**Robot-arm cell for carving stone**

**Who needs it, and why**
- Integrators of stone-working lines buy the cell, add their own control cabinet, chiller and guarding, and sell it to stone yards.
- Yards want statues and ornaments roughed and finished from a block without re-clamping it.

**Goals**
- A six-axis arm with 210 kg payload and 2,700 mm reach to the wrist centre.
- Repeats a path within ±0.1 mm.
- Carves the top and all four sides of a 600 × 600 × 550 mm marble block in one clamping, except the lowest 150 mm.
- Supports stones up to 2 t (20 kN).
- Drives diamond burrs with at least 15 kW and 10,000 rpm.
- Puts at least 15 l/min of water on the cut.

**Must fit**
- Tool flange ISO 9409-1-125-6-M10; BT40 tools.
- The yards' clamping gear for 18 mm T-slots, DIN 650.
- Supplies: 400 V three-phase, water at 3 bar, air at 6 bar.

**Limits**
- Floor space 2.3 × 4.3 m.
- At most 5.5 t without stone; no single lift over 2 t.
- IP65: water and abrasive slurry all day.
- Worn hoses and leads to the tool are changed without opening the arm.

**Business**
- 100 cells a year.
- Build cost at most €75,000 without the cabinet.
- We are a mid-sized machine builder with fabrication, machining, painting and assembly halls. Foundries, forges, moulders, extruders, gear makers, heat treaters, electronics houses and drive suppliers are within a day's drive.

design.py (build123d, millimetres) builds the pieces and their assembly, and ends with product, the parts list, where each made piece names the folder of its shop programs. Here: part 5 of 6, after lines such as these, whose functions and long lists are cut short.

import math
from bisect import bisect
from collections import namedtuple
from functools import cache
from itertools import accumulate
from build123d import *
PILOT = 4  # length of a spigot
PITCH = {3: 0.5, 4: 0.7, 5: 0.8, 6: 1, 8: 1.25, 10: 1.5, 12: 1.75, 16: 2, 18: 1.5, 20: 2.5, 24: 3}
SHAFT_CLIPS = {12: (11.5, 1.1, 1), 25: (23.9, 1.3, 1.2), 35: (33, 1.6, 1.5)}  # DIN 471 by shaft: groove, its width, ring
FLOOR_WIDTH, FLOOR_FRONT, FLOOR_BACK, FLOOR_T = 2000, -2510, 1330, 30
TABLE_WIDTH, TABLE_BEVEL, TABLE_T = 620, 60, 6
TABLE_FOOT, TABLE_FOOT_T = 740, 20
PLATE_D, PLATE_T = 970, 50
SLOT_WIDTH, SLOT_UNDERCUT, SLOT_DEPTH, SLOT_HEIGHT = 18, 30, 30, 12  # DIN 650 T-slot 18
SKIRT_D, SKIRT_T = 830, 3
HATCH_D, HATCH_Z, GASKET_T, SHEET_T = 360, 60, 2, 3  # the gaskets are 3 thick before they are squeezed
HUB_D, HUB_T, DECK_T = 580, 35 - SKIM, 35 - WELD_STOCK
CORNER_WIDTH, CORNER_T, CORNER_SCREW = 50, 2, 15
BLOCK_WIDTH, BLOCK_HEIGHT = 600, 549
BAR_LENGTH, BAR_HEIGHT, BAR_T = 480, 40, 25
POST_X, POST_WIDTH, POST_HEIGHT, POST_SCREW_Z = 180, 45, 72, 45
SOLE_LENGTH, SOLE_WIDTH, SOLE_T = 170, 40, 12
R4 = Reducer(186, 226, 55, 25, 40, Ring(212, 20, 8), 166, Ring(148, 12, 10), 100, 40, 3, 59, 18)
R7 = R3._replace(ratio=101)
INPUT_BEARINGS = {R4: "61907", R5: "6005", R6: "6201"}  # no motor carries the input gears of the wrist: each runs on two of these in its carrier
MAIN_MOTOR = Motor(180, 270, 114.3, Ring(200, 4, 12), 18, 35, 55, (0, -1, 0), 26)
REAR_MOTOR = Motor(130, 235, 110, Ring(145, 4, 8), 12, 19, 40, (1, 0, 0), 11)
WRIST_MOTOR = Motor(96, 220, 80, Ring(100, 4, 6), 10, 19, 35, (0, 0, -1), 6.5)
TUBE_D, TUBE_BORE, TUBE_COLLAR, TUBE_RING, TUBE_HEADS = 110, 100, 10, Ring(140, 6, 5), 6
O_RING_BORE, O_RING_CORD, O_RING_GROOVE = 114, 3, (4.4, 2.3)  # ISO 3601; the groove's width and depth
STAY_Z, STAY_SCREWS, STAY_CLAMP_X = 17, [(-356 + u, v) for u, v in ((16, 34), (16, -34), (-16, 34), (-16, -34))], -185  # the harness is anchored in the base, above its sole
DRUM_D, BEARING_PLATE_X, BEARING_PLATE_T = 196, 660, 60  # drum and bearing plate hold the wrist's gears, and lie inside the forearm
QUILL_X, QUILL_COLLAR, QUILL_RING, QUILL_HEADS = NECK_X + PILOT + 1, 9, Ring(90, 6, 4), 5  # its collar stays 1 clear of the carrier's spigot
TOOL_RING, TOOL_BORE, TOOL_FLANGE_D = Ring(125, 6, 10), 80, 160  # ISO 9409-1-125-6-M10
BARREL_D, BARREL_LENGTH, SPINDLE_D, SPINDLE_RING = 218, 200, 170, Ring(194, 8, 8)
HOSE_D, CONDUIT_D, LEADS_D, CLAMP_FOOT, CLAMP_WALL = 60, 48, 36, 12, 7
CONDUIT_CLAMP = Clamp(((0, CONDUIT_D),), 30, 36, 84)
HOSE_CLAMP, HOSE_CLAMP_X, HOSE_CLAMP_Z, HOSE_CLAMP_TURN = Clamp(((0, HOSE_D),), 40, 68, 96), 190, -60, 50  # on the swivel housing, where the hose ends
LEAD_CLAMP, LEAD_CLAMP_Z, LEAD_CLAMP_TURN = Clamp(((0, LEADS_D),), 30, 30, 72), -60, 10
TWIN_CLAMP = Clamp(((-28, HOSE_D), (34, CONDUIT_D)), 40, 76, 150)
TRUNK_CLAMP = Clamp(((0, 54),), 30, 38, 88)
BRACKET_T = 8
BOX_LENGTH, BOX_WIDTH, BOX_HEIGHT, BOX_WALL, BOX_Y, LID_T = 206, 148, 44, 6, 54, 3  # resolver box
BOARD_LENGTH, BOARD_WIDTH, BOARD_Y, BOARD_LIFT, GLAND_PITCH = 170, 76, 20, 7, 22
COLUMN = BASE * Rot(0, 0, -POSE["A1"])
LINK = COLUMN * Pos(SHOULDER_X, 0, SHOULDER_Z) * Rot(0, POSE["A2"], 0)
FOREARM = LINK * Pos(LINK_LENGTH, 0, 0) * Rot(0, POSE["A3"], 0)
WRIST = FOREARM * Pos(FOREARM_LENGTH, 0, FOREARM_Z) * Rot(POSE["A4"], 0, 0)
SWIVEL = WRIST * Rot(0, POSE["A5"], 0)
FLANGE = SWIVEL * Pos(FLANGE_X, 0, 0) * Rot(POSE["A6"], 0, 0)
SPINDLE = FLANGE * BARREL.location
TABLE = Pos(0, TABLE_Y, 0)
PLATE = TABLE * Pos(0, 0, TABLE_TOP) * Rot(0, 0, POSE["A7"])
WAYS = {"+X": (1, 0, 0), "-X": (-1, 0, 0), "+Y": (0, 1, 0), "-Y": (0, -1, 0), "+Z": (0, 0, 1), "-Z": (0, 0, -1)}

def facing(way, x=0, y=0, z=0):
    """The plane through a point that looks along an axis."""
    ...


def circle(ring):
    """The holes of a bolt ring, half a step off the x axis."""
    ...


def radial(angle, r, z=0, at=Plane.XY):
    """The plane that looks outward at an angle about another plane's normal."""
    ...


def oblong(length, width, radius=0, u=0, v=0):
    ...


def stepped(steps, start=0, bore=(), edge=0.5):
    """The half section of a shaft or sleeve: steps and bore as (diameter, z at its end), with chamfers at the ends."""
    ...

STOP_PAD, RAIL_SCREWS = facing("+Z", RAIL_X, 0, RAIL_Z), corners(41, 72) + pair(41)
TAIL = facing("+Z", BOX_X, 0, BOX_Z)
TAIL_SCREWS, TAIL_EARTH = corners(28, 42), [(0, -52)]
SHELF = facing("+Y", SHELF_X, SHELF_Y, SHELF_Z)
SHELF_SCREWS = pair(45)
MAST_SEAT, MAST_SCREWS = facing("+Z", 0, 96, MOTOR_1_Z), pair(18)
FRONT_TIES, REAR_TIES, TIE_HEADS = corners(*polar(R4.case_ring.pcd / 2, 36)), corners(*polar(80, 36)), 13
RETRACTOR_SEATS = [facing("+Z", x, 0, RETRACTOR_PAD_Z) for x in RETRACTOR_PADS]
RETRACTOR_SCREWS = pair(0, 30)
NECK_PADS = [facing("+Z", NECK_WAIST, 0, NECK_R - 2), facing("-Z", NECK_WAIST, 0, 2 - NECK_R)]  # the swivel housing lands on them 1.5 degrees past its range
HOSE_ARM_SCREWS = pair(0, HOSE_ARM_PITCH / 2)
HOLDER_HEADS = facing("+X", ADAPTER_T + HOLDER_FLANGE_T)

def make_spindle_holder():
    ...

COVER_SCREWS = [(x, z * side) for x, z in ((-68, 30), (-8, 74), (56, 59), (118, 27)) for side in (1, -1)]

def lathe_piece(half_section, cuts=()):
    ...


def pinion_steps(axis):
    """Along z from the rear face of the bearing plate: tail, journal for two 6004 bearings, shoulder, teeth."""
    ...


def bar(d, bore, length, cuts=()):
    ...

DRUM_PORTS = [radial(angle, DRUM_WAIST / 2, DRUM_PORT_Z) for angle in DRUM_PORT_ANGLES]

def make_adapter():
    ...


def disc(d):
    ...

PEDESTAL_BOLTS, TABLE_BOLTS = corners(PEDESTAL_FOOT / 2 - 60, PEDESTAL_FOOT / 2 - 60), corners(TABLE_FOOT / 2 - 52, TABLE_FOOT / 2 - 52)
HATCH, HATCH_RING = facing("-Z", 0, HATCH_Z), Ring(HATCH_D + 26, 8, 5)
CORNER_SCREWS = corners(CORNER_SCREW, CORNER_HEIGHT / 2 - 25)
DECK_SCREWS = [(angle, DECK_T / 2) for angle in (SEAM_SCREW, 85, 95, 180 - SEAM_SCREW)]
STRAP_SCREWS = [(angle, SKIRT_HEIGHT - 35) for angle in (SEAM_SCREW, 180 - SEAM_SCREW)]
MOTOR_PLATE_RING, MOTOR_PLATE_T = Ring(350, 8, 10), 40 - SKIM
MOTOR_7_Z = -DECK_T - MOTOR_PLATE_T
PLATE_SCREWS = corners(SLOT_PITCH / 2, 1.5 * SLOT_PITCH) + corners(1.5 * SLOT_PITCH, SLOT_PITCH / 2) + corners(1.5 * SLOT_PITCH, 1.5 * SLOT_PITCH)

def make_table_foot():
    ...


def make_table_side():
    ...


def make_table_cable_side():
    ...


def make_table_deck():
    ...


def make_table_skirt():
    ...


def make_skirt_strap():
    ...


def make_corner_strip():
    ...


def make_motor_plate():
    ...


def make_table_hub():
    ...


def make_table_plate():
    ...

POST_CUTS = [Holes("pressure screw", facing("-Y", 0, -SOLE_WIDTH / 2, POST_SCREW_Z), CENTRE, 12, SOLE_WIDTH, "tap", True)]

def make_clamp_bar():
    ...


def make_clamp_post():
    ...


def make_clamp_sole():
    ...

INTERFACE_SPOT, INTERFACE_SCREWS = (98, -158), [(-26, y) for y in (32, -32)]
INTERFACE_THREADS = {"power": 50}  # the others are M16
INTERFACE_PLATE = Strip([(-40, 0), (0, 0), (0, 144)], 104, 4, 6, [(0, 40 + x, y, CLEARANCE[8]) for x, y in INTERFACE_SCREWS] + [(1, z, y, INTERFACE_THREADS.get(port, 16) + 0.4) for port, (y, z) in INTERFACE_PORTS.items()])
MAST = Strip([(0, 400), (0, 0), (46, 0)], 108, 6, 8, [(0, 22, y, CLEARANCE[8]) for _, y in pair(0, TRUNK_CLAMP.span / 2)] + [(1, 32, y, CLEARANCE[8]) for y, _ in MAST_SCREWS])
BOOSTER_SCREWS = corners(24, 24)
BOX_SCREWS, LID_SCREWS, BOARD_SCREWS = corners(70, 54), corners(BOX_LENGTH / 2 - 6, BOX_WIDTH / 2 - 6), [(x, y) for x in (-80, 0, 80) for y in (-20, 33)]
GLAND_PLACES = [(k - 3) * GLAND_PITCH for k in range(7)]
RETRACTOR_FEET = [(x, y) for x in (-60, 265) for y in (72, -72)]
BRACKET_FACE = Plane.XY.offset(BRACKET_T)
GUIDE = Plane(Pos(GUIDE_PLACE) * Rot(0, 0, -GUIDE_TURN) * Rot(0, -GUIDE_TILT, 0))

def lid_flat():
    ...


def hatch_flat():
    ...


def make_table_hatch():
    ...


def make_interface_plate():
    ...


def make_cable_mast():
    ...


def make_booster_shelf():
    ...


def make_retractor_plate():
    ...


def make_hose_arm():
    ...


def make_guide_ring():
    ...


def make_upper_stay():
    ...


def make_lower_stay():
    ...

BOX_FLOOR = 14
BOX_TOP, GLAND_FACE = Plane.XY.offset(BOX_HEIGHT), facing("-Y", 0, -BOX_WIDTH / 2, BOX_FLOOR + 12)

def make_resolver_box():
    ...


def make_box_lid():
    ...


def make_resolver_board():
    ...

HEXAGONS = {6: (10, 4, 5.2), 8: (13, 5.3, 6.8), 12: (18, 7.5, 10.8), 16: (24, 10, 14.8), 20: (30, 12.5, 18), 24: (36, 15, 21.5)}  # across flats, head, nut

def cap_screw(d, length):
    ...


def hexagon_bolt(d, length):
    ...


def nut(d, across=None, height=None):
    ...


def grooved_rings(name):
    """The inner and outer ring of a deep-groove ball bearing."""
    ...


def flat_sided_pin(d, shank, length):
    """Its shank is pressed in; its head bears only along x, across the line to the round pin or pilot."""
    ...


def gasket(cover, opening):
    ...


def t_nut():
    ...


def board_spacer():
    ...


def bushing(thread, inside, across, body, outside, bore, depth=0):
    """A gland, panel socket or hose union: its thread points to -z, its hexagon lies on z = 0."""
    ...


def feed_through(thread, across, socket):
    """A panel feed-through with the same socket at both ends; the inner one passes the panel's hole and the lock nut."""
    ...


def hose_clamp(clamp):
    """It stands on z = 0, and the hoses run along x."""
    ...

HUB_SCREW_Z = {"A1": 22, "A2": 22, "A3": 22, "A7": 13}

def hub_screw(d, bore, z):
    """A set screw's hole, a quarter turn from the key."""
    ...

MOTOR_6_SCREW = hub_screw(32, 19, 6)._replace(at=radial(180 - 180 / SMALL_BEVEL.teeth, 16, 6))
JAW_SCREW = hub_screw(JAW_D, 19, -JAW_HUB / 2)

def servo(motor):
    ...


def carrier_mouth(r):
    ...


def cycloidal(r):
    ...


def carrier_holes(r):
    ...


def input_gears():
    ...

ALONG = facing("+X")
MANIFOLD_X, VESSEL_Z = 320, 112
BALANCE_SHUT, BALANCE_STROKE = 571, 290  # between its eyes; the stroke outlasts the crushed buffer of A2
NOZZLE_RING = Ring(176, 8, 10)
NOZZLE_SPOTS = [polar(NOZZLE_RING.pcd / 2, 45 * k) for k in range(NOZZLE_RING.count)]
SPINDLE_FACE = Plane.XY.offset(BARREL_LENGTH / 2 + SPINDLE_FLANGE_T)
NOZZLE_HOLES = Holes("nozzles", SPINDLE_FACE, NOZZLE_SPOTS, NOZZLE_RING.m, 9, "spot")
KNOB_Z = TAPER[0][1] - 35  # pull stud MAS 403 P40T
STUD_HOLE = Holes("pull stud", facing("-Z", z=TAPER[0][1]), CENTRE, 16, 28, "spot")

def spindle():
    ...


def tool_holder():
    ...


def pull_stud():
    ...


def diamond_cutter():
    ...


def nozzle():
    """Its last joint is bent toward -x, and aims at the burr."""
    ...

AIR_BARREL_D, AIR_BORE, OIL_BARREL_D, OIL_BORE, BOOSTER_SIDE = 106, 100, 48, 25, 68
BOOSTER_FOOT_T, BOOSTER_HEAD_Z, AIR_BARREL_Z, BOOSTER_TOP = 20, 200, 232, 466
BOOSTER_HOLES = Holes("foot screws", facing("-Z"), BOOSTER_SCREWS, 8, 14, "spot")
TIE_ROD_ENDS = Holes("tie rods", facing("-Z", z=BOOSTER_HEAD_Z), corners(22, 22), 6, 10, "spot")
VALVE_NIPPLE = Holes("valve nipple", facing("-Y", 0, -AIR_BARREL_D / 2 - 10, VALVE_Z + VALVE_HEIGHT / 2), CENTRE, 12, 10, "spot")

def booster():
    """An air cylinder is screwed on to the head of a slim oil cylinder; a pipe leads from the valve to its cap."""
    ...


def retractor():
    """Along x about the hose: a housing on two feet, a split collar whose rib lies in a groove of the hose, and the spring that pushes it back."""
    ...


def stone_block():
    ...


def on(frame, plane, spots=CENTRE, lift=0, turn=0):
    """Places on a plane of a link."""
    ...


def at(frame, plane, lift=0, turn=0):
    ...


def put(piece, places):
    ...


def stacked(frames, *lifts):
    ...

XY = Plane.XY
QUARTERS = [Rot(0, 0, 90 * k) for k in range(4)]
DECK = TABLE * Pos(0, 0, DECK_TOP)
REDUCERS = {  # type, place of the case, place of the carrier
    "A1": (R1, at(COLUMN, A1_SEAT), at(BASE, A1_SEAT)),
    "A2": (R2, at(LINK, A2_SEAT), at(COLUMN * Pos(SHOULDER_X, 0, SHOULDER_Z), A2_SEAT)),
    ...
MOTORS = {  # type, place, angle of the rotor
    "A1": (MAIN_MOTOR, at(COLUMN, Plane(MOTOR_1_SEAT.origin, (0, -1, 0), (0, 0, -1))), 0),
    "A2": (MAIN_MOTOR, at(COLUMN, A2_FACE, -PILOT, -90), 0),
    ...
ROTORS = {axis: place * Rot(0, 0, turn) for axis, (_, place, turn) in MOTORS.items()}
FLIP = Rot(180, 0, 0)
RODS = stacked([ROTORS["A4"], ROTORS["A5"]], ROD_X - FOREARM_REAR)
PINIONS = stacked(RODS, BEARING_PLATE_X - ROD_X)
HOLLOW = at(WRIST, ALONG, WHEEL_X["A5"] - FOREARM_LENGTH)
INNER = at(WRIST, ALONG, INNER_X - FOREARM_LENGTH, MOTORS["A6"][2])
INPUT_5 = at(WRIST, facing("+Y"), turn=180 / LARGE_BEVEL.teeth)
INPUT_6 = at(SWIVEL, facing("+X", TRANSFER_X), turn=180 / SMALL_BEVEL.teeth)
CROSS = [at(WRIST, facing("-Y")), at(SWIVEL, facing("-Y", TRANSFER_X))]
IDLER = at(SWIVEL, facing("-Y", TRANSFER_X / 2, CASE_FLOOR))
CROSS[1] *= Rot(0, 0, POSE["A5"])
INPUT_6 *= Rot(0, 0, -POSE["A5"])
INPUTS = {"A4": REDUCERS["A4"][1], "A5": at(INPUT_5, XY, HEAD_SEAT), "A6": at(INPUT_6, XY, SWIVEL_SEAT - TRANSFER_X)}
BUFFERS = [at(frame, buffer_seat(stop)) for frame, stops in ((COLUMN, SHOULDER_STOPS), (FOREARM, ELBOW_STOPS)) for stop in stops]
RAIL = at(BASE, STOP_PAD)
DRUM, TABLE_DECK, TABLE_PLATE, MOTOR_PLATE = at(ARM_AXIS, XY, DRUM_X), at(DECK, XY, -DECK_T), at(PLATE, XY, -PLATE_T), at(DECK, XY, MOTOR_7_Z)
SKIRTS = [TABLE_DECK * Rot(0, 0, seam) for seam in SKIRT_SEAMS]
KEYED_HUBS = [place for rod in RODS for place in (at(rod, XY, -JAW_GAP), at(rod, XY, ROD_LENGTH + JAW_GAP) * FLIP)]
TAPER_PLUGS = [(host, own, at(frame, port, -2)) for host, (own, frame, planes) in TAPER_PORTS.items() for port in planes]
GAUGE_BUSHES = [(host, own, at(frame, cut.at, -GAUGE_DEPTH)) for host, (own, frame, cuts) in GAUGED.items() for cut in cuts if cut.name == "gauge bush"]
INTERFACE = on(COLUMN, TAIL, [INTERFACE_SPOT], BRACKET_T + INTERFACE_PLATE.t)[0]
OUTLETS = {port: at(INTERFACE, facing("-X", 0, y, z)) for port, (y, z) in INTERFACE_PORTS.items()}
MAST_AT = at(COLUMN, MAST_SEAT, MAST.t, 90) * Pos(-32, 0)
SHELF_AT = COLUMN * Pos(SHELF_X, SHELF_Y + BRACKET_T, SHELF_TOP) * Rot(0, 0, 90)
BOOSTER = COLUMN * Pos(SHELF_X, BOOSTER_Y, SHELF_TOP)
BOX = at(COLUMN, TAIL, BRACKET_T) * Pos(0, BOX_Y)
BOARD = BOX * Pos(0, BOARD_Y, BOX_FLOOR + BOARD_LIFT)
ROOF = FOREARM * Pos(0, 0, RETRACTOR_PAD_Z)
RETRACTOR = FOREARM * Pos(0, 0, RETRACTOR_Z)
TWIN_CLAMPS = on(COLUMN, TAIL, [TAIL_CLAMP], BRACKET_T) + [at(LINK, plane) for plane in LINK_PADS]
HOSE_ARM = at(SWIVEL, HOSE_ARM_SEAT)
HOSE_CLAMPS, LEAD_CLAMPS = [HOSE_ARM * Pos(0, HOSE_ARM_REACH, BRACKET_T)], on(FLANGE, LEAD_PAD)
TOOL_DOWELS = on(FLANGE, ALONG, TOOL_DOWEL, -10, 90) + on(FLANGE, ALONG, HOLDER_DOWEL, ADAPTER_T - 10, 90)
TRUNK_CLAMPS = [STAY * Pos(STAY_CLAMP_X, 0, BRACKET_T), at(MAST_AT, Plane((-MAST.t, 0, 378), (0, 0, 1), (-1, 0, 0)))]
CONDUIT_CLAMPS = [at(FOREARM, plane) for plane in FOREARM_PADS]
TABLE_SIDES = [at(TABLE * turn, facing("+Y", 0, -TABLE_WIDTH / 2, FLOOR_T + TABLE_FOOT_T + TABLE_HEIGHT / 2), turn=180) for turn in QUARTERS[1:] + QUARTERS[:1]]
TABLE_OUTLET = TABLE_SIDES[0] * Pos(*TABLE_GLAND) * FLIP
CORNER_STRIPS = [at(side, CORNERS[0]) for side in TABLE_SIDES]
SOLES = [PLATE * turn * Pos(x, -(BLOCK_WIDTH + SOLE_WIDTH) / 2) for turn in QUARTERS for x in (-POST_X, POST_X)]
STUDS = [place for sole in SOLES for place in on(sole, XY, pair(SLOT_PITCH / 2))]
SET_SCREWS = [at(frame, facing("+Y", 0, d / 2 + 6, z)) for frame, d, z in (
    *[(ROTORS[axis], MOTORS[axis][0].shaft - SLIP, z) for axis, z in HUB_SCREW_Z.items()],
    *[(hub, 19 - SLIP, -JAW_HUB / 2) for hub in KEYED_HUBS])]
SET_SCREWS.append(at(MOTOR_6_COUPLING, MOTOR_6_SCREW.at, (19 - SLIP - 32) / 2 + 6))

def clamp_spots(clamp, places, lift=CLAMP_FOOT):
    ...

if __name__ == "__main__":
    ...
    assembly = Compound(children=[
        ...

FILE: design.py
        MAST_AT * make_cable_mast(),  # Cable mast-1
        INTERFACE * make_interface_plate(),  # Interface plate-1
        *put(cap_screw(8, 12), on(INTERFACE, XY, INTERFACE_SCREWS)),  # Interface screw
        OUTLETS["power"] * feed_through(INTERFACE_THREADS["power"], 55, 40),  # Power outlet-1
        at(OUTLETS["power"], XY, -INTERFACE_PLATE.t - 5) * nut(INTERFACE_THREADS["power"], 55, 5),  # Power outlet nut-1
        OUTLETS["signals"] * feed_through(16, 19, 12),  # Signal outlet-1
        *put(cap_screw(8, 20), on(COLUMN, TAIL, TAIL_SCREWS, BRACKET_T) + on(COLUMN, MAST_SEAT, MAST_SCREWS, MAST.t) + on(BOOSTER * FLIP, XY, BOOSTER_SCREWS, BRACKET_T)),  # Bracket screw
        BOX * make_resolver_box(),  # Resolver box-1
        *put(bar(10, 5.7, 1), on(BOX, XY, BOX_SCREWS, BOX_FLOOR)),  # Sealing washer
        *put(cap_screw(5, 20), on(BOX, XY, BOX_SCREWS, BOX_FLOOR + 1)),  # Box screw
        *put(bushing(12, 8, 15, 16, 22, 6), on(BOX, GLAND_FACE, [(x, 0) for x in GLAND_PLACES])),  # Box gland
        *put(board_spacer(), on(BOARD, XY, BOARD_SCREWS, -BOARD_LIFT)),  # Board spacer
        BOARD * make_resolver_board(),  # Resolver board-1
        *put(cap_screw(3, 6), on(BOARD, XY, BOARD_SCREWS, 1.6)),  # Board screw
        at(BOX, BOX_TOP) * gasket(lid_flat(), oblong(BOX_LENGTH - 2 * BOX_WALL, BOX_WIDTH - 2 * BOX_WALL, 12)),  # Lid gasket-1
        at(BOX, BOX_TOP, GASKET_T) * make_box_lid(),  # Box lid-1

        *put(cap_screw(4, 12), on(BOX, BOX_TOP, LID_SCREWS, GASKET_T + LID_T)),  # Lid screw
        SHELF_AT * make_booster_shelf(),  # Booster shelf-1
        *put(cap_screw(10, 25), on(COLUMN, SHELF, SHELF_SCREWS, BRACKET_T) + [spot for seat in RETRACTOR_SEATS for spot in on(FOREARM, seat, RETRACTOR_SCREWS, BRACKET_T)]),  # Pad screw
        BOOSTER * booster()["foot"],  # Booster foot-1
        BOOSTER * booster()["head"],  # Booster head-1
        BOOSTER * booster()["valve"],  # Booster valve-1
        BOOSTER * booster()["air barrel"],  # Booster air barrel-1
        BOOSTER * booster()["oil barrel"],  # Booster oil barrel-1
        ROOF * make_retractor_plate(),  # Retractor plate-1
        FOREARM * make_upper_stay(),  # Upper stay-1
        FOREARM * make_lower_stay(),  # Lower stay-1
        at(FOREARM, GUIDE) * make_guide_ring(),  # Guide ring-1
        RETRACTOR * retractor()["housing"],  # Retractor housing-1
        RETRACTOR * retractor()["spring"],  # Retractor spring-1
        RETRACTOR * retractor()["collar"],  # Retractor collar-1
        *put(cap_screw(8, 20), on(ROOF, BRACKET_FACE, RETRACTOR_FEET, CLAMP_FOOT)),  # Retractor screw
        *put(hose_clamp(TWIN_CLAMP), TWIN_CLAMPS),  # Twin clamp
        *put(cap_screw(8, 20), clamp_spots(TWIN_CLAMP, TWIN_CLAMPS)),  # Twin clamp screw
        *put(hose_clamp(HOSE_CLAMP), HOSE_CLAMPS),  # Hose clamp
        *put(cap_screw(8, 20), clamp_spots(HOSE_CLAMP, HOSE_CLAMPS)),  # Hose clamp screw
        *put(hose_clamp(LEAD_CLAMP), LEAD_CLAMPS),  # Lead clamp
        *put(cap_screw(8, 25), clamp_spots(LEAD_CLAMP, LEAD_CLAMPS)),  # Lead clamp screw
        *put(hose_clamp(CONDUIT_CLAMP), CONDUIT_CLAMPS),  # Conduit clamp
        *put(cap_screw(8, 25), clamp_spots(CONDUIT_CLAMP, CONDUIT_CLAMPS)),  # Conduit clamp screw
        *put(hose_clamp(TRUNK_CLAMP), TRUNK_CLAMPS),  # Trunk clamp
        *put(cap_screw(8, 25), clamp_spots(TRUNK_CLAMP, TRUNK_CLAMPS)),  # Trunk clamp screw
        *put(nut(8), clamp_spots(TRUNK_CLAMP, TRUNK_CLAMPS[1:], -MAST.t - HEXAGONS[8][2])),  # Trunk clamp nut
        at(FLANGE, ALONG) * make_adapter(),  # Adapter-1
        *put(flat_sided_pin(10, 10, 20), TOOL_DOWELS),  # Tool dowel
        FLANGE * make_spindle_holder(),  # Spindle holder-1
        *put(cap_screw(10, 50), on(FLANGE, HOLDER_HEADS, circle(TOOL_RING))),  # Holder screw
        HOSE_ARM * make_hose_arm(),  # Hose arm-1
        *put(cap_screw(8, 20), on(HOSE_ARM, XY, HOSE_ARM_SCREWS, BRACKET_T)),  # Hose arm screw
        SPINDLE * spindle()["housing"],  # Spindle housing-1
        SPINDLE * spindle()["stator"],  # Spindle stator-1
        SPINDLE * spindle()["front bearings"],  # Spindle front bearings-1
        SPINDLE * spindle()["rear bearing"],  # Spindle rear bearing-1
        SPINDLE * spindle()["release cylinder"],  # Spindle release cylinder-1
        SPINDLE * spindle()["rear cap"],  # Spindle rear cap-1
        SPINDLE * spindle()["shaft"],  # Spindle shaft-1
        SPINDLE * spindle()["drawbar"],  # Spindle drawbar-1
        *put(cap_screw(8, 30), on(SPINDLE, SPINDLE_FACE, circle(SPINDLE_RING))),  # Spindle screw
        *put(nozzle(), [place * Rot(0, 0, 360 * k / NOZZLE_RING.count) for k, place in enumerate(on(SPINDLE, SPINDLE_FACE, NOZZLE_SPOTS))]),  # Water nozzle
        SPINDLE * tool_holder(),  # Tool holder-1
        SPINDLE * pull_stud(),  # Pull stud-1
        SPINDLE * diamond_cutter(),  # Diamond burr-1
        at(TABLE, XY, FLOOR_T) * make_table_foot(),  # Table foot-1
        *put(hexagon_bolt(20, 45), on(TABLE, XY, TABLE_BOLTS, FLOOR_T + TABLE_FOOT_T)),  # Table bolt
        TABLE_SIDES[0] * make_table_cable_side(),  # Table cable side-1
        *put(make_table_side(), TABLE_SIDES[1:]),  # Table side
        at(TABLE_SIDES[0], HATCH) * gasket(hatch_flat(), disc(HATCH_D)),  # Hatch gasket-1
        at(TABLE_SIDES[0], HATCH, GASKET_T) * make_table_hatch(),  # Table hatch-1
        TABLE_OUTLET * bushing(40, 13, 46, 44, 32, 31),  # Table gland-1
        at(TABLE_OUTLET, XY, -TABLE_T - 5) * nut(40, 46, 5),  # Table gland nut-1
        TABLE_DECK * make_table_deck(),  # Table deck-1
        *put(make_table_skirt(), SKIRTS),  # Table skirt
        *put(make_skirt_strap(), SKIRTS),  # Skirt strap
        *put(cap_screw(5, 12), [at(half, radial(angle, SKIRT_D / 2, z)) for half in SKIRTS for angle, z in DECK_SCREWS + STRAP_SCREWS]),  # Skirt screw
        *put(make_corner_strip(), CORNER_STRIPS),  # Corner strip
        *put(cap_screw(5, 8), [spot for strip in CORNER_STRIPS for spot in on(strip, XY, CORNER_SCREWS, CORNER_T)]),  # Strip screw
        MOTOR_PLATE * make_motor_plate(),  # Motor plate-1
        *put(cap_screw(10, 60), on(DECK * FLIP, XY, circle(MOTOR_PLATE_RING), -MOTOR_7_Z)),  # Motor plate screw
        at(PLATE, XY, -PLATE_T - HUB_T) * make_table_hub(),  # Table hub-1
        TABLE_PLATE * make_table_plate(),  # Table plate-1
        *put(cap_screw(16, 55), on(PLATE, XY, PLATE_SCREWS, -20)),  # Plate screw
        PLATE * stone_block(),  # Stone block-1
        *put(make_clamp_sole(), SOLES),  # Clamp sole
        *put(make_clamp_post(), stacked(SOLES, SOLE_T)),  # Clamp post
        *put(make_clamp_bar(), [at(PLATE * turn, facing("+X", -BAR_LENGTH / 2, -(BLOCK_WIDTH + BAR_T) / 2, SOLE_T + POST_HEIGHT + BAR_HEIGHT / 2)) for turn in QUARTERS]),  # Clamp bar
        *put(hexagon_bolt(12, 55), [at(sole, POST_CUTS[0].at, 55 - SOLE_WIDTH) for sole in stacked(SOLES, SOLE_T)]),  # Pressure screw
        *put(nut(12, height=6), [at(sole, POST_CUTS[0].at) for sole in stacked(SOLES, SOLE_T)]),  # Jam nut
        *put(t_nut(), stacked(STUDS, SLOT_HEIGHT - SLOT_DEPTH)),  # T-nut
        *put(lathe_piece(stepped([(16, 0)], -60)), stacked(STUDS, 33)),  # Clamp stud
        *put(nut(16), stacked(STUDS, SOLE_T)),  # Clamp nut
    ])

    # ============================================================ pieces
    ORANGE, RED, BLACK, WHITE = "#f9461c paint", "#ee3420 paint", "#222024 paint", "white paint"
    S235, IRON, A356, C45, CASE_STEEL, AL6061 = "mild steel S235", "ductile iron", "aluminium A356", "steel C45", "case-hardening steel 16MnCr5", "aluminium 6061-T6"
    MADE = [
        (S235, "#4d3236 paint", ["Floor plate"]),
        (S235, RED, ["Pedestal foot", "Pedestal side", "Pedestal rib", "Pedestal top", "Table side", "Table cable side", "Table deck", "Table skirt", "Skirt strap", "Corner strip", "Table hatch"]),
        (S235, WHITE, ["Pocket foot", "Fork pocket", "Table foot"]),
        (S235, BLACK, ["Connector panel", "Booster shelf", "Tail plate", "Interface plate", "Retractor plate", "Guide ring", "Hose arm", "Motor plate", "Table hub"]),
        ("stainless steel 304", "stainless steel", ["Upper stay", "Lower stay"]),
        (S235, ORANGE, ["Hand cover", "Elbow cover"]),
        ("structural steel S355", BLACK, ["Cable mast"]),
        ("structural steel S355", "zinc steel", ["Base stay", "Cheek ring"]),
        (S235, "zinc steel", ["Pin retainer"]),
        (S235, "#b9a878 zinc steel", ["Table plate"]),
        (S235, "#5c585a paint", ["Clamp bar", "Clamp post", "Clamp sole"]),
        (IRON, BLACK, ["Base"]),
        (IRON, ORANGE, ["Column", "Link arm", "Forearm", "Wrist body", "Spindle holder"]),
        (A356, ORANGE, ["Swivel housing", "Gear case", "Gear case cover"]),
        (AL6061, ORANGE, ["Wrist drum"]),
        (AL6061, "aluminium", ["Adapter", "Bearing plate"]),
        (AL6061, BLACK, ["Resolver box", "Box lid"]),
        (C45, "steel", ["Quill", "Connecting shaft", "Hollow shaft", "Inner shaft", "Cross shaft", "Bearing spacer", "Pinion spacer", "Idler pin"]),
        (C45, "chrome", ["Pivot pin", "Cable tube"]),
        ("stainless steel 420", "stainless steel", ["Seal sleeve"]),
        (C45, "blackened steel", ["Tool flange", "Stop rail", "Drag stop"]),
        (CASE_STEEL, "steel", ["A4 pinion", "A5 pinion", "A4 wheel", "A5 wheel", "Transfer gear", "Idler gear"]),
        ("FR4", "green", ["Resolver board"]),
    ]
    # The reducers' screws are class 12.9, the others 10.9; all take thread locker. Flat joints of oil and grease rooms have flange sealant, which is not drawn
    STANDARD = {
        "ISO4017 M24x50": ["Pedestal bolt"], "ISO4017 M24x65": ["Base bolt"], "ISO4017 M20x45": ["Table bolt"], "ISO4017 M12x55": ["Pressure screw"], "ISO4017 M8x25": ["Earth stud"],
        "ISO4762 M16x60": ["A1 case screw"], "ISO4762 M16x55": ["A1 carrier screw", "Plate screw"], "ISO4762 M16x50": ["A3 carrier screw"], "ISO4762 M16x40": ["A7 carrier screw"],
        "ISO4762 M12x60": ["A2 case screw", "A2 carrier screw"], "ISO4762 M12x55": ["A3 case screw", "A7 case screw"], "ISO4762 M12x45": ["Pocket screw"], "ISO4762 M12x35": ["Main motor screw"],
        "ISO4762 M12x40": ["Rail screw"], "ISO4762 M12x25": ["Retainer screw"], "ISO4762 M10x60": ["Motor plate screw"], "ISO4762 M10x50": ["Holder screw"],
        "ISO4762 M10x35": ["A4 carrier screw", "A5 carrier screw"], "ISO4762 M10x25": ["Pad screw"], "ISO4762 M8x55": ["A4 case screw"], "ISO4762 M8x40": ["Gear case screw"],
        "ISO4762 M8x30": ["A5 case screw", "A6 case screw", "Spindle screw"], "ISO4762 M8x25": ["Rear motor screw", "Conduit clamp screw", "Trunk clamp screw", "Lead clamp screw", "Buffer screw"],
        "ISO4762 M8x20": ["A6 carrier screw", "Bracket screw", "Retractor screw", "Hose arm screw", "Hose clamp screw", "Twin clamp screw", "Stay screw"], "ISO4762 M6x20": ["Wrist motor screw", "Panel screw", "Column earth screw"], "ISO4762 M6x12": ["Link earth screw", "Forearm earth screw"],
        "ISO4762 M5x20": ["Box screw"], "ISO4762 M5x16": ["Cover screw"], "ISO4762 M5x12": ["Hatch screw", "Skirt screw", "Tube screw", "Elbow cover screw"], "ISO4762 M5x8": ["Strip screw"], "ISO4762 M4x12": ["Lid screw", "Quill screw"], "ISO4762 M4x8": ["Inlet screw"], "ISO4762 M3x6": ["Board screw"],
        "ISO4032 M16": ["Clamp nut"], "ISO4032 M8": ["Earth nut", "Trunk clamp nut"], "ISO7089 M24": ["Base washer"], "ROD M16x60": ["Clamp stud"],
        "ISO4762 M8x12": ["Interface screw"], "ISO4762 M6x60": ["Rear tie screw"], "ISO4762 M6x35": ["Front tie screw"],
        "ISO2338 20x40": ["Locating pin"], "ISO4026 M6x6": ["Set screw"], "ISO4026 M12x12": ["Key hole plug"], "ISO4035 M12": ["Jam nut"],
        **{f"BEARING {size}-2RS": [f"{use} bearing inner", f"{use} bearing outer"] for use, size in (("Pinion", 6004), ("Quill", 6005), ("Cross", 6002), ("Idler", 6001))},
    }

    def thread(d, pitch, z0, z1, male=False):
        return {"male": male, "d": d, "pitch": pitch, "from": [0, 0, z0], "to": [0, 0, z1]}

    def threads(features, male=False):
        return [{"male": male, "d": f.d, "pitch": PITCH[f.d], "from": f.at.from_local_coords((u, v, 0)), "to": f.at.from_local_coords((u, v, -f.depth))} for f in features for u, v in f.spots]

    def bought(name, finish, material, grams, *cut):
        return {"bought": name, "finish": finish, "material": material, "grams": grams, **({"threads": cut} if cut else {})}

    def unit(prefix, name, parts, kg, finishes):
        """The parts of a bought unit share its catalogue mass by volume."""
        shapes = {part: shape if isinstance(shape, list) else [shape] for part, shape in parts.items()}
        density = 1000 * kg / sum(same[0].volume * len(same) for same in shapes.values())
        return {f"{prefix} {part}": bought(name, finishes.get(part, "steel"), "steel", round(density * same[0].volume)) for part, same in shapes.items()}

    BALANCER = f"hydropneumatic counterbalance cylinder 55/32 x {BALANCE_STROKE} with sealed, bronze-bushed eyes and two 0.75 l nitrogen vessels, 168 bar"
    JAW_COUPLING = "backlash-free jaw coupling size 19, 98 Shore A, 21 Nm and 42 Nm peak, bores 19 with keyway and 25 H6"
    pieces = {
        **{name: {"folder": name.lower().replace(" ", "_"), "material": material, "finish": finish} for material, finish, names in MADE for name in names},
        **{name: {"bought": standard} for standard, names in STANDARD.items() for name in names},
        **unit("Main motor", "AC servo motor 400 V 8.2 kW, 26 Nm and 18 A at 3000 rpm, 54 A peak, 4550 rpm at most, frame 180, with shaft seal, resolver and 24 V brake", servo(MAIN_MOTOR), MAIN_MOTOR.kg, {"housing": BLACK, "stator": "copper"}),
        **unit("Rear motor", "AC servo motor 400 V 3.8 kW, 12 Nm and 9 A at 3000 rpm, 27 A peak, 4600 rpm at most, frame 130, with shaft seal, resolver and 24 V brake", servo(REAR_MOTOR), REAR_MOTOR.kg, {"housing": BLACK, "stator": "copper"}),
        **unit("Wrist motor", "AC servo motor 400 V 2 kW, 6.5 Nm and 5 A at 3000 rpm, 15 A peak, 4500 rpm at most, frame 96, with shaft seal, resolver and 24 V brake", servo(WRIST_MOTOR), WRIST_MOTOR.kg, {"housing": BLACK, "stator": "copper"}),
        **unit("Spindle", "water-cooled spindle motor 400 V 18 kW 29 Nm 12000 rpm, BT40, with air-purged labyrinth, taper blast and flood-water ring", spindle(), 52, {"housing": "stainless steel", "stator": "copper", "release cylinder": BLACK, "rear cap": "aluminium"}),
        **unit("Booster", "air-over-oil booster 100/25, 6 bar, with 24 V valve, taper-blast outlet and sealing-air regulator", booster(), 6.5, {"foot": "zinc steel", "head": BLACK, "valve": BLACK, "air barrel": "aluminium", "oil barrel": "blackened steel"}),
        **unit("Retractor", "hose retractor for conduit NW 45, 350 stroke", retractor(), 5.5, {"housing": "black plastic", "collar": "black plastic"}),
        "Balance cylinder": bought(BALANCER, BLACK, "steel", 17000, *[{**thread(22, 1.5, 0, 0), "from": [MANIFOLD_X, 0, z], "to": [MANIFOLD_X + 19, 0, z]} for z in (VESSEL_Z, -VESSEL_Z)]),
        "Balance rod": bought(BALANCER, "blackened steel", "steel", 5200),
        "Accumulator": bought(BALANCER, BLACK, "steel", 4500, thread(22, 1.5, 0, 16, True)),
        "Rod bellows": bought(BALANCER, "black rubber", "rubber", 60),
        **{f"{use} bearing {ring}": bought("ball bearing 61910-2RS", "steel", "steel", grams) for use in ("Trunnion", "Wheel") for ring, grams in (("inner", 45), ("outer", 90))},
        **{f"{use} circlip": bought(f"retaining ring DIN 471 {d}x{SHAFT_CLIPS[d][2]}", "blackened steel", "steel", grams) for use, d, grams in (("A4 input", 35, 4), ("A5 input", 25, 1.9), ("A6 input", 12, 0.5), ("Inner shaft", 12, 0.5))},
        "Quill circlip": bought("retaining ring DIN 472 47x1.75", "blackened steel", "steel", 6.1),
        "Large shim": bought("shim ring DIN 988 25x35x0.5", "steel", "steel", 1.8),
        "Small shim": bought("shim ring DIN 988 12x18x0.5", "steel", "steel", 0.6),
        "Tube O-ring": {"bought": f"ORING {O_RING_BORE}x{O_RING_CORD}", "material": "rubber NBR"},
        "Keyed hub": bought(JAW_COUPLING, "blackened steel", "steel", 200, *threads([JAW_SCREW])),
        "Shaft hub": bought(JAW_COUPLING, "blackened steel", "steel", 165),
        "Spider": bought(JAW_COUPLING, "red plastic", "TPU", 9),
        "Large bevel": bought("hardened mitre gear m2.5 z28, bore 25 S6 with keyway", "steel", "steel", 260),
        "Small bevel": bought("hardened mitre gear m2 z20, bore 12 H6 with keyway", "steel", "steel", 70),
        "Needle bearing": bought("drawn cup needle bearing HK1214-2RS, 12x16x14", "steel", "steel", 11),
        "Motor 6 coupling": bought("rigid keyed coupling 19/12 H6 with closed web", "blackened steel", "steel", 230, *threads([MOTOR_6_SCREW])),
        "Key 4": bought("parallel key DIN 6885 A 4x4x12", "steel", "steel", 1),
        "Long key": bought("parallel key DIN 6885 A 4x4x20", "steel", "steel", 2.4),
        "Key 6": bought("parallel key DIN 6885 A 6x6x22", "steel", "steel", 6),
        "Key 8": bought("parallel key DIN 6885-3 A 8x5x16", "steel", "steel", 4),
        "Cable tube seal": bought("radial shaft seal with dust lip 110x130x12 NBR", "black rubber", "rubber NBR", 70),
        **{f"{axis} input seal": bought("radial shaft seal 36x56x8 FKM", "black rubber", "rubber FKM", 18) for axis in ("A3", "A7")},
        "Centre seal": bought("radial shaft seal 32x47x7 FKM", "black rubber", "rubber FKM", 13),
        "Trunnion seal": bought("radial shaft seal with dust lip 55x72x8 NBR", "black rubber", "rubber NBR", 26),
        "Eye seal": bought(BALANCER, "black rubber", "rubber NBR", 11),
        "Grease nipple": bought("grease nipple DIN 71412 A M6, long", "zinc steel", "steel", 4, thread(6, 1, 0, -5.5, True)),
        "Gauge bush": bought("hardened stainless bush DIN 179 A 5x8", "stainless steel", "stainless steel", 2),
        **{name: bought(f"hardened and ground flat-sided dowel pin {size}, shank p6, head g6", "steel", "steel", grams) for name, size, grams in (("Flat-sided pin", "20 x 40", 76), ("Wrist dowel", "8 x 20", 5.6), ("Tool dowel", "10 x 20", 8.8))},
        "Contact washer": bought("toothed contact washer M6", "zinc steel", "steel", 1.4),
        "Stud washer": bought("toothed contact washer M8", "zinc steel", "steel", 2.4),
        "Pinion seal": bought("radial shaft seal 20x42x7 FKM", "black rubber", "rubber FKM", 12),
        **{f"{axis} end cap": bought(f"sealing end cap {carrier_mouth(REDUCERS[axis][0])}x6 NBR", "black rubber", "rubber NBR", 8) for axis in ("A3", "A5", "A6")},
        **{f"{name} gasket": bought("closed-cell EPDM foam gasket, 3 thick, cut to order", "black rubber", "foam", grams) for name, grams in (("Hand cover", 4), ("Hatch", 14), ("Lid", 2), ("Panel", 6))},
        "Sealing washer": bought("bonded seal 5.7x10x1", "zinc steel", "steel", 0.4),
        "Cross circlip": bought("retaining ring DIN 472 32x1.2", "blackened steel", "steel", 2.2),
        "Pinion circlip": bought("retaining ring DIN 472 42x1.75", "blackened steel", "steel", 5.4),
        "Wrist power inlet": bought("panel feed-through M23, 6 contacts, 28 A 630 V, mounting thread M25x1.5", "nickel", "brass", 95, thread(25, 1.5, 0, -10, True)),
        "Power inlet nut": bought("lock nut M25x1.5", "nickel", "brass", 10, thread(25, 1.5, 0, 4)),
        "Power outlet": bought("panel feed-through M40, 70 A 630 V, mounting thread M50x1.5", "nickel", "brass", 330, thread(50, 1.5, 0, -10, True)),
        "Power outlet nut": bought("lock nut M50x1.5", "nickel", "brass", 28, thread(50, 1.5, 0, 5)),
        "Signal outlet": bought("panel feed-through M12, 8 contacts, mounting thread M16x1", "nickel", "brass", 35, thread(16, 1, 0, -10, True)),
        "Wrist resolver inlet": bought("panel feed-through M17, 8 contacts", "nickel", "brass", 55, thread(20, 1.5, 0, -10, True)),
        "Oil plug": bought("magnetic screw plug DIN 908 M18x1.5", "zinc steel", "steel", 32, thread(18, 1.5, 0, -12, True)),
        "Taper plug": bought("taper screw plug DIN 906 M18x1.5", "zinc steel", "steel", 17, thread(18, 1.5, 0, -10, True)),
        "Drum plug": bought("taper screw plug DIN 906 M12x1.5", "zinc steel", "steel", 7, thread(12, 1.5, 0, -10, True)),
        "Buffer": bought("single-use deformation buffer 30x88, 124 kN, 5.6 kJ", "blackened steel", "steel", 250),
        "Elbow buffer": bought("single-use deformation buffer 28x60, 75 kN, 2.2 kJ", "blackened steel", "steel", 135),
        "Rail buffer": bought("single-use deformation buffer 30x108, double-ended, 124 kN, 6.9 kJ", "blackened steel", "steel", 277),
        "Neck buffer": bought("polyurethane pad 90 Shore A, 36x22x6, cut to order", "black rubber", "TPU", 6),
        "Twin clamp": bought("hinged twin conduit clamp 60/48", "black plastic", "PA6", 380),
        "Hose clamp": bought("hinged conduit clamp 60 with trumpet and stand", "black plastic", "PA6", 380),
        "Lead clamp": bought("hinged cable clamp 36 with rubber star", "black plastic", "PA6", 70),
        "Conduit clamp": bought("hinged conduit clamp 48", "black plastic", "PA6", 100),
        "Trunk clamp": bought("hinged conduit clamp 54", "black plastic", "PA6", 100),
        "Motor inlet": bought("heavy-duty panel socket, size 24 B, six motor modules 40 A 690 V, with leading earth contacts on its frame", "grey paint", "aluminium", 420),
        "Spindle inlet": bought("panel socket M40, 70 A 630 V, with its leads crimped in", "nickel", "brass", 240, thread(40, 1.5, 0, -14, True)),
        "Spindle inlet nut": bought("lock nut M40x1.5", "nickel", "brass", 24, thread(40, 1.5, 0, 5)),
        "Data inlet": bought("panel socket M23, 12 contacts, with its leads crimped in", "nickel", "brass", 60, thread(20, 1.5, 0, -12, True)),
        "Data inlet nut": bought("lock nut M20x1.5", "nickel", "brass", 6, thread(20, 1.5, 0, 4)),
        "Hose union": bought("bulkhead push-in union for hose 10", "nickel", "brass", 48, thread(16, 1, 0, -20, True)),
        "Hose union nut": bought("lock nut M16x1", "nickel", "brass", 4, thread(16, 1, 0, 4)),
        "Box gland": bought("EMC cable gland M12x1.5", "nickel", "brass", 18, thread(12, 1.5, 0, -8, True)),
        "Table gland": bought("conduit gland M40x1.5", "black plastic", "PA6", 45, thread(40, 1.5, 0, -13, True)),
        "Table gland nut": bought("lock nut M40x1.5", "nickel", "brass", 25, thread(40, 1.5, 0, 5)),
        "Board spacer": bought("hexagon spacer M3x7, male and female", "brass", "brass", 2, thread(3, 0.5, 0, -6, True), thread(3, 0.5, 7, 1.5)),
        "T-nut": bought("T-slot nut DIN 508 M16x18", "blackened steel", "steel", 70, thread(16, 2, 10, -10)),
        "Water nozzle": bought("jointed coolant nozzle M10", "nickel", "brass", 60, thread(10, 1.5, 0, -8, True)),
        "Tool holder": bought("shrink-fit chuck BT40, 16 x 195", "steel", "steel", 3200, *threads([STUD_HOLE])),
        "Pull stud": bought("pull stud MAS 403 P40T", "steel", "steel", 80, thread(16, 2, KNOB_Z + 35, KNOB_Z + 60, True)),
        "Diamond burr": bought("sintered diamond taper burr, shank 16", "steel", "steel", 125),
        "Stone block": {**bought("marble block 600 x 600 x 549", "#f2f6f6 paint", "marble", 534000), "prop": True},
    }
    HUB_SCREWS = {axis: [hub_screw(R7.stem if axis == "A7" else 52, MOTORS[axis][0].shaft, z)] for axis, z in HUB_SCREW_Z.items()}
    RATED = {"A1": 3920, "A2": 7000, "A3": 4900, "A4": 1600, "A5": 1225, "A6": 784, "A7": 4900}
    for axis, (reducer, _, _) in REDUCERS.items():
        name = f"cycloidal reducer {RATED[axis]} Nm, {reducer.ratio}:1, with main bearings and input gear"
        if size := INPUT_BEARINGS.get(reducer):
            name += f" on two ball bearings {size}"
            pieces |= {f"{axis} input bearing {ring}": bought(name, "steel", "steel", round(shape.volume * 0.006)) for ring, shape in grooved_rings(size).items()}
        pieces |= unit(f"{axis} reducer", name, cycloidal(reducer), reducer.kg * 0.96, {"case": BLACK if axis in ("A2", "A6", "A7") else ORANGE, "seal": "black rubber"})
        pieces[f"{axis} reducer input"] = bought(name, "steel", "steel", round(input_gears()[axis].volume * 0.00785), *threads(HUB_SCREWS.get(axis, ())))
        pieces[f"{axis} reducer carrier"]["threads"] = threads(carrier_holes(reducer))
    for axis, part, grams in (("A1", "centre gear", 6000), ("A1", "cover", 2800), ("A2", "cover", 2200)):
        pieces[f"{axis} reducer {part}"] = bought(pieces[f"{axis} reducer input"]["bought"], "steel", "steel", grams)
    barrel_thread = (AIR_BORE, 1.5, AIR_BARREL_Z, AIR_BARREL_Z + 10)
    pieces["Booster foot"]["threads"] = threads([BOOSTER_HOLES]) + threads([TIE_ROD_ENDS], True)
    pieces["Booster head"]["threads"] = [*threads([TIE_ROD_ENDS]), thread(*barrel_thread, True)]
    pieces["Booster air barrel"]["threads"] = [*threads([VALVE_NIPPLE]), thread(*barrel_thread)]
    pieces["Booster valve"]["threads"] = threads([VALVE_NIPPLE], True)
    pieces["Spindle housing"]["threads"] = threads([NOZZLE_HOLES])

    # ============================================================ bodies, joins and order of assembly
    bodies, joins = {"ground": []}, []

    def point(frame, *place):
        return [round(v, 3) for v in (frame * Pos(*place)).position]

    def way(frame, direction):
        return [round(v, 6) for v in (frame * Pos(*WAYS.get(direction, direction))).position - frame.position]

    def some(name, *numbers):
        return [f"{name}-{n}" for n in numbers or (1,)]

    def every(name, count, after=0):
        return some(name, *range(after + 1, after + count + 1))

    def step(frame, direction, travel, **copies):
        """One step of the order; its copies are listed by the body that they belong to."""
        for name, own in copies.items():
            bodies.setdefault(name.replace("_", " "), []).extend(own)
        return {"put": sum(copies.values(), []), "from": way(frame, direction), "travel": travel}

    def steered(frame, *moves, **copies):
        """A step of several straight moves, from its place outward."""
        return {"put": step(frame, "+Z", 0, **copies)["put"], "path": [way(frame, move) for move in moves]}

    def ring_steps(frame, lift, copies, body):
        """Screws round a neck come in from its two sides."""
        half = len(copies) // 2
        return [steered(frame, (0, 0, lift), (0, side, 0), **{body: own}) for side, own in ((400, copies[:half]), (-400, copies[half:]))]

    def group(name, frame, direction, travel, *steps):
        return [{"group": name, "steps": steps}, {"put": ["@" + name], "from": way(frame, direction), "travel": travel}]

    def joined(how, copies, *hosts):
        joins.extend([copy, host, how] for copy in copies for host in hosts)
        return copies

    def pressed(host, name, *numbers):
        return joined("press", some(name, *numbers), host)

    def bearing_step(name, n, frame, direction, travel, outer, inner):
        """outer, inner: the body and the copy that each ring is pressed to."""
        return step(frame, direction, travel, **{outer[0]: pressed(outer[1], f"{name} bearing outer", n), inner[0]: pressed(inner[1], f"{name} bearing inner", n)})

    def reducer_step(axis, direction, case, carrier):
        reducer, frame, _ = REDUCERS[axis]
        name = f"{axis} reducer "
        copies = {case: some(name + "case") + every(name + "bearing", 2) + some(name + "seal") + some(name + "centre gear") * (axis == "A1") + some(name + "cover") * (axis in ("A1", "A2")),
                  carrier: some(name + "carrier") + every(name + "disc", 2) + every(name + "crank", reducer.cranks)}
        return step(frame, direction, 400, **copies)

    def input_steps(axis, case, carrier):
        """A reducer of the wrist comes with the bearings of its input gear in the carrier; the gear goes in on the bench."""
        frame, own, shaft = INPUTS[axis], f"input_{axis[1]}", f"{axis} reducer input-1"
        complete = reducer_step(axis, "+Z", case, carrier)
        for n in (1, 2):
            complete["put"] += bearing_step(f"{axis} input", n, frame, "+Z", 0, (carrier, f"{axis} reducer carrier-1"), (own, shaft))["put"]
        return [complete,
                step(frame, "-Z", 130, **{own: [shaft]}),
                step(frame, "+Z", 20, **{own: joined("snap", some(f"{axis} input circlip"), shaft)})]

    def mitre_steps(frame, way_off, body, shaft, shim, key, gear):
        """A shim, a key and a mitre gear go onto a shaft's end."""
        return [step(frame, way_off, 40, **{body: [shim]}), steered(frame, (3.5, 0, 0), Vector(WAYS[way_off]) * 40, **{body: joined("press", [key], shaft)}), step(frame, way_off, 40, **{body: joined("press", [gear], shaft)})]

    def cap_step(axis, body):
        return step(REDUCERS[axis][1], "+Z", 20, **{body: pressed(f"{axis} reducer carrier-1", f"{axis} end cap")})

    def screw_step(axis, part, body):
        reducer, frame, _ = REDUCERS[axis]
        return step(frame, "+Z", 65, **{body: every(f"{axis} {part} screw", getattr(reducer, part + "_ring").count)})

    def motor_steps(axis, name, n, body, rotor, *fitted):
        """A motor goes in with what is fitted to its shaft, and comes out so."""
        frame = MOTORS[axis][1]
        motor = step(frame, "-Z", 400, **{body: [f"{name} {part}-{n}" for part in servo(MAIN_MOTOR) if part != "rotor"], rotor: some(name + " rotor", n)})
        if axis in HUB_SCREWS:
            fitted = [step(frame, "+Z", 70, **{rotor: some(f"{axis} reducer input")}), step(ROTORS[axis], "+Y", 20, **{rotor: some("Set screw", list(HUB_SCREWS).index(axis) + 1)})]
        steps = group(f"motor {axis}", frame, "-Z", 500 if axis in HUB_SCREWS else 900, motor, *fitted) if fitted else [motor]
        return [*steps, step(frame, "-Z", 40, **{body: every(name + " screw", 4, 4 * n - 4)})]

    def fittings(piece):
        """The taper plugs and gauge bushes of a piece."""
        return [*[step(place, "+Z", 16, **{own: some("Taper plug", n)}) for n, (host, own, place) in enumerate(TAPER_PLUGS, 1) if host == piece],
                *[step(place, "+Z", 14, **{own: pressed(f"{host}-1", "Gauge bush", n)}) for n, (host, own, place) in enumerate(GAUGE_BUSHES, 1) if host == piece]]

    def buffer_steps(name, body, *numbers):
        return [step(BUFFERS[n - 1], "+Z", 100, **{body: copies}) for k, n in enumerate(numbers, 1) for copies in (some(name, k), some("Buffer screw", n))]

    def skirt_screws(spots, first):
        count = len(DECK_SCREWS + STRAP_SCREWS)
        return [step(at(half, radial(angle, 0)), "+Z", 20, ground=some("Skirt screw", count * k + n)) for k, half in enumerate(SKIRTS) for n, (angle, _) in enumerate(spots, first)]

    def clamp_steps(name, n, frames, body):
        return [step(frames[n - 1], "+Z", 30, **{body: some(name, n)}), step(frames[n - 1], "+Z", 30, **{body: every(name + " screw", 2, 2 * n - 2)})]

    def cross_steps(n, body, host):
        """A cross shaft with its bearings and its bevel gear."""
        frame, own, shaft = CROSS[n - 1], f"cross_{n}", f"Cross shaft-{n}"
        return [
            bearing_step("Cross", 2 * n - 1, frame, "+Z", 90, (body, host), (own, shaft)),
            step(frame, "+Z", 90, **{body: some("Bearing spacer", n)}),
            bearing_step("Cross", 2 * n, frame, "+Z", 60, (body, host), (own, shaft)),
            step(frame, "+Z", 40, **{body: joined("snap", some("Cross circlip", n), host)}),
            *group(f"cross shaft {n}", frame, "-Z", 240, step(frame, "-Z", 50, **{own: [shaft]}), *mitre_steps(frame, "-Z", own, shaft, f"Small shim-{n}", f"Key 4-{2 * n}", f"Small bevel-{n + 1}")),
        ]

    def rod_steps(n):
        """A connecting shaft is plugged onto its pinion on the bench, in plain view."""
        frame, own, rod = RODS[n - 1], f"shaft_{n + 3}", f"Connecting shaft-{n}"
        ends = [step(frame, side, 40, **{own: copies}) for k, side in ((2 * n - 1, "-Z"), (2 * n, "+Z")) for copies in (pressed(rod, "Shaft hub", k), some("Spider", k))]
        return group(f"connecting shaft {n}", frame, "-Z", 60, step(frame, "-Z", 50, **{own: [rod]}), *ends)

    def hub_steps(n, body):
        return [step(KEYED_HUBS[n - 1], "+Z", 40, **{body: some("Keyed hub", n)}), step(KEYED_HUBS[n - 1], "+Y", 20, **{body: some("Set screw", len(HUB_SCREWS) + n)})]

    def pinion_steps(n):
        frame, own, shaft = PINIONS[n - 1], f"pinion_{n + 3}", f"A{n + 3} pinion-1"
        return [
            bearing_step("Pinion", 2 * n, frame, "-Z", 80, ("forearm", "Bearing plate-1"), (own, shaft)),
            step(frame, "+Z", 200, **{own: [shaft]}),
            step(frame, "-Z", 110, forearm=some("Pinion spacer", n)),
            bearing_step("Pinion", 2 * n - 1, frame, "-Z", 80, ("forearm", "Bearing plate-1"), (own, shaft)),
            step(frame, "-Z", 70, forearm=joined("snap", some("Pinion circlip", n), "Bearing plate-1")),
            step(frame, "-Z", 60, forearm=pressed("Bearing plate-1", "Pinion seal", n)),
            step(frame, "+X", 20, **{own: pressed(shaft, "Key 6", n)}),
            *hub_steps(2 * n, own),
        ]

    def block_clamp_steps(n):
        frame, ends = PLATE * QUARTERS[n - 1], (2 * n - 1, 2 * n)
        posts = [copy for k in ends for copy in joined("weld", some("Clamp post", k), f"Clamp sole-{k}", f"Clamp bar-{n}")]
        return [
            step(frame, "-Y", 200, table=every("T-nut", 4, 4 * n - 4)),
            *group(f"block clamp {n}", frame, "-Y", 200, step(frame, "+Z", 50, table=some("Clamp bar", n)), step(frame, "-Z", 50, table=posts), step(frame, "-Z", 50, table=some("Clamp sole", *ends))),
            steered(frame, (0, 0, 42), (0, -250, 0), table=every("Clamp stud", 4, 4 * n - 4)),
            steered(frame, (0, 0, 25), (0, -250, 0), table=every("Clamp nut", 4, 4 * n - 4)),
            *[one for k in ends for one in group(f"pressure screw {k}", frame, "-Y", 60, step(frame, "-Y", 20, table=some("Pressure screw", k)), step(frame, "+Y", 60, table=some("Jam nut", k)))],
        ]

    UP = Pos()
    table_sides = some("Table cable side") + every("Table side", 3)
    swivel_steps = [
        *group("gear case", SWIVEL, "-Y", 120,
               step(SWIVEL, "-Y", 50, swivel=some("Gear case")),
               *cross_steps(2, "swivel", "Gear case-1"),
               bearing_step("Trunnion", 1, SWIVEL, "+Y", 50, ("swivel", "Gear case-1"), ("wrist", "Wrist body-1")),
               step(SWIVEL, "+Y", 30, swivel=pressed("Gear case-1", "Trunnion seal")),
               step(SWIVEL, "-Y", 50, swivel=pressed("Gear case-1", "Idler pin"))),
        step(SWIVEL, "-Y", 60, swivel=every("Gear case screw", 4)),
        *[step(CROSS[n - 1], "+X", 8, **{f"cross_{n}": pressed(f"Cross shaft-{n}", "Key 4", 2 * n + 1)}) for n in (1, 2)],
        *[step(SWIVEL, "-Y", 40, **{f"cross_{n}": pressed(f"Cross shaft-{n}", "Transfer gear", n)}) for n in (1, 2)],
        *group("idler", SWIVEL, "-Y", 40,
               step(IDLER, "+Z", 30, idler=some("Idler gear")),
               *[bearing_step("Idler", n, IDLER, side, 20, ("idler", "Idler gear-1"), ("swivel", "Idler pin-1")) for n, side in ((1, "-Z"), (2, "+Z"))]),
        step(SWIVEL, "-Y", 40, swivel=some("Gear case cover")),
        step(SWIVEL, "-Y", 30, swivel=every("Cover screw", len(COVER_SCREWS))),
        *fittings("Gear case cover"),
        *group("A6 reducer", SWIVEL, "+X", 120, *input_steps("A6", "swivel", "flange"), *mitre_steps(INPUT_6, "-Z", "input_6", "A6 reducer input-1", "Small shim-3", "Key 4-6", "Small bevel-4")),
        screw_step("A6", "case", "swivel"),
        cap_step("A6", "flange"),
        *group("tool flange", FLANGE, "+X", 30, step(FLANGE, "+X", 40, flange=some("Tool flange")), step(FLANGE, "+X", 20, flange=pressed("Tool flange-1", "Tool dowel", 1))),
        screw_step("A6", "carrier", "flange"),
        *fittings("Tool flange"),
    ]
    wrist_steps = [
        step(WRIST, "+X", 50, wrist=some("Wrist body")),
        step(WRIST, "-Y", 40, wrist=pressed("Wrist body-1", "Seal sleeve")),
        *cross_steps(1, "wrist", "Wrist body-1"),
        *fittings("Wrist body"),
        *[step(at(WRIST, plane), "+Z", 20, wrist=joined("glue", some("Neck buffer", n), "Wrist body-1")) for n, plane in enumerate(NECK_PADS, 1)],
        *group("quill", WRIST, "-X", 400,
               step(WRIST, "-X", 50, wrist=some("Quill")),
               bearing_step("Quill", 1, WRIST, "+X", 30, ("wrist", "Quill-1"), ("hollow_shaft", "Hollow shaft-1")),
               step(WRIST, "+X", 20, wrist=joined("snap", some("Quill circlip"), "Quill-1")),
               step(WRIST, "-X", 320, hollow_shaft=some("Hollow shaft")),
               step(WRIST, "+X", 30, hollow_shaft=pressed("Hollow shaft-1", "Needle bearing")),
               *mitre_steps(HOLLOW, "+Z", "hollow_shaft", "Hollow shaft-1", "Large shim-1", "Key 8-2", "Large bevel-1"),
               step(WRIST, "-X", 500, inner_shaft=some("Inner shaft")),
               step(WRIST, "+X", 30, inner_shaft=joined("snap", some("Inner shaft circlip"), "Inner shaft-1")),
               step(INNER, "+X", 12, inner_shaft=pressed("Inner shaft-1", "Key 4") + pressed("Inner shaft-1", "Long key")),
               step(WRIST, "+X", 40, inner_shaft=pressed("Inner shaft-1", "Small bevel", 1))),
        step(WRIST, "-X", 20, wrist=every("Quill screw", QUILL_RING.count)),
        *group("A4 reducer", WRIST, "-X", 400, *input_steps("A4", "forearm", "wrist")),
        *ring_steps(REDUCERS["A4"][2], 60, every("A4 carrier screw", R4.carrier_ring.count), "wrist"),
        step(WRIST, "-X", 100, input_4=pressed("A4 reducer input-1", "A4 wheel")),
        step(HOLLOW, "+X", 30, hollow_shaft=pressed("Hollow shaft-1", "Key 8", 1)),
        step(WRIST, "-X", 80, hollow_shaft=pressed("Hollow shaft-1", "A5 wheel")),
        step(WRIST, "-X", 40, inner_shaft=pressed("Inner shaft-1", "Motor 6 coupling")),
        step(WRIST, "-X", 40, inner_shaft=some("Small shim", 4)),
        *group("drum", WRIST, "-X", 200,
               step(WRIST, "-X", 50, forearm=some("Wrist drum")),
               step(WRIST, "-X", 20, forearm=pressed("Wrist drum-1", "Wrist dowel", 1)),
               *[step(at(DRUM, port), "+Z", 20, forearm=some("Drum plug", n)) for n, port in enumerate(DRUM_PORTS, 1)],
               *fittings("Wrist drum")),
        *ring_steps(REDUCERS["A4"][1], 42, every("Front tie screw", len(FRONT_TIES)), "forearm"),
        *group("bearing plate", WRIST, "-X", 150,
               step(WRIST, "-X", 50, forearm=some("Bearing plate")),
               step(WRIST, "-X", 50, forearm=pressed("Bearing plate-1", "Centre seal")),
               bearing_step("Wheel", 1, WRIST, "+X", 30, ("forearm", "Bearing plate-1"), ("hollow_shaft", "A5 wheel-1")),
               *pinion_steps(1), *pinion_steps(2)),
        step(WRIST, "-X", 70, forearm=every("Rear tie screw", len(REAR_TIES))),
        *motor_steps("A6", "Wrist motor", 1, "forearm", "inner_shaft"),
        step(SET_SCREWS[-1], "+Z", DRUM_D / 2, inner_shaft=some("Set screw", len(SET_SCREWS))),
        step(SET_SCREWS[-1], "+Z", 20, forearm=some("Key hole plug")),
        *group("A5 reducer", WRIST, "+Y", 120, *input_steps("A5", "wrist", "swivel"), *mitre_steps(INPUT_5, "-Z", "input_5", "A5 reducer input-1", "Large shim-2", "Key 8-3", "Large bevel-2")),
        screw_step("A5", "case", "wrist"),
        cap_step("A5", "swivel"),
        {"group": "swivel housing", "steps": [step(SWIVEL, "+X", 50, swivel=some("Swivel housing")), *fittings("Swivel housing")]},
        {"put": ["@swivel housing"], "path": [way(SWIVEL, (0, PILOT + 0.3, 0)), way(SWIVEL, (300, 0, 0))]},
        step(SWIVEL, "+Y", 20, swivel=some("Cheek ring")),
        screw_step("A5", "carrier", "swivel"),
        *swivel_steps,
        *rod_steps(1),
        *rod_steps(2),
    ]
    # The arm is built, wired and run on a stand that leaves its base open from below, and goes onto the pedestal complete
    arm_steps = [
        *group("first axis", UP, "+Z", 100,
               step(UP, "+Z", 50, column=some("Column")),
               *fittings("Column"),
               step(UP, "-Z", 200, column=pressed("Column-1", "Cable tube seal")),
               reducer_step("A1", "+Z", "column", "ground"),
               screw_step("A1", "case", "column"),
               *group("base", UP, "-Z", 260,
                      step(UP, "+Z", 50, ground=some("Base")),
                      *fittings("Base"),
                      *[step(UP, "+Z", 40, ground=copies) for copies in (some("Tube O-ring"), some("Cable tube"), every("Tube screw", TUBE_RING.count))],
                      step(UP, "+Z", 30, drag_stop=some("Drag stop")),
                      step(UP, "+Z", 100, ground=some("Stop rail")),
                      step(UP, "+Z", 60, ground=every("Rail screw", len(RAIL_SCREWS))),
                      steered(RAIL, (0, 70, 0), (0, 0, 60), drag_stop=joined("glue", some("Rail buffer"), "Drag stop-1"))),
               screw_step("A1", "carrier", "ground")),
        *group("base stay", UP, "-Z", 120, step(UP, "+Z", 20, ground=some("Base stay")), *clamp_steps("Trunk clamp", 1, TRUNK_CLAMPS, "ground")),
        step(UP, "-Z", 30, ground=every("Stay screw", len(STAY_SCREWS))),
        *[one for n in range(1, 5) for one in group(f"fork pocket {n}", UP, "+Z", 30, step(UP, "+Z", 20, ground=some("Pocket foot", n)), step(UP, "+Z", 20, ground=joined("weld", some("Fork pocket", n), f"Pocket foot-{n}")))],
        step(UP, "+Z", 50, ground=every("Pocket screw", 8)),
        step(UP, "+Z", 500, column=some("Oil plug", 1)),
        *motor_steps("A1", "Main motor", 1, "column", "rotor_1"),
        *buffer_steps("Buffer", "column", 1, 2),
        *group("link arm", COLUMN, "-Y", 400,
               step(LINK, "-Y", 50, link=some("Link arm")),
               *fittings("Link arm"),
               reducer_step("A2", "+Z", "link", "column"),
               screw_step("A2", "case", "link"),
               step(LINK, "-Y", 80, link=pressed("Link arm-1", "Pivot pin", 2) + some("Oil plug", 2))),
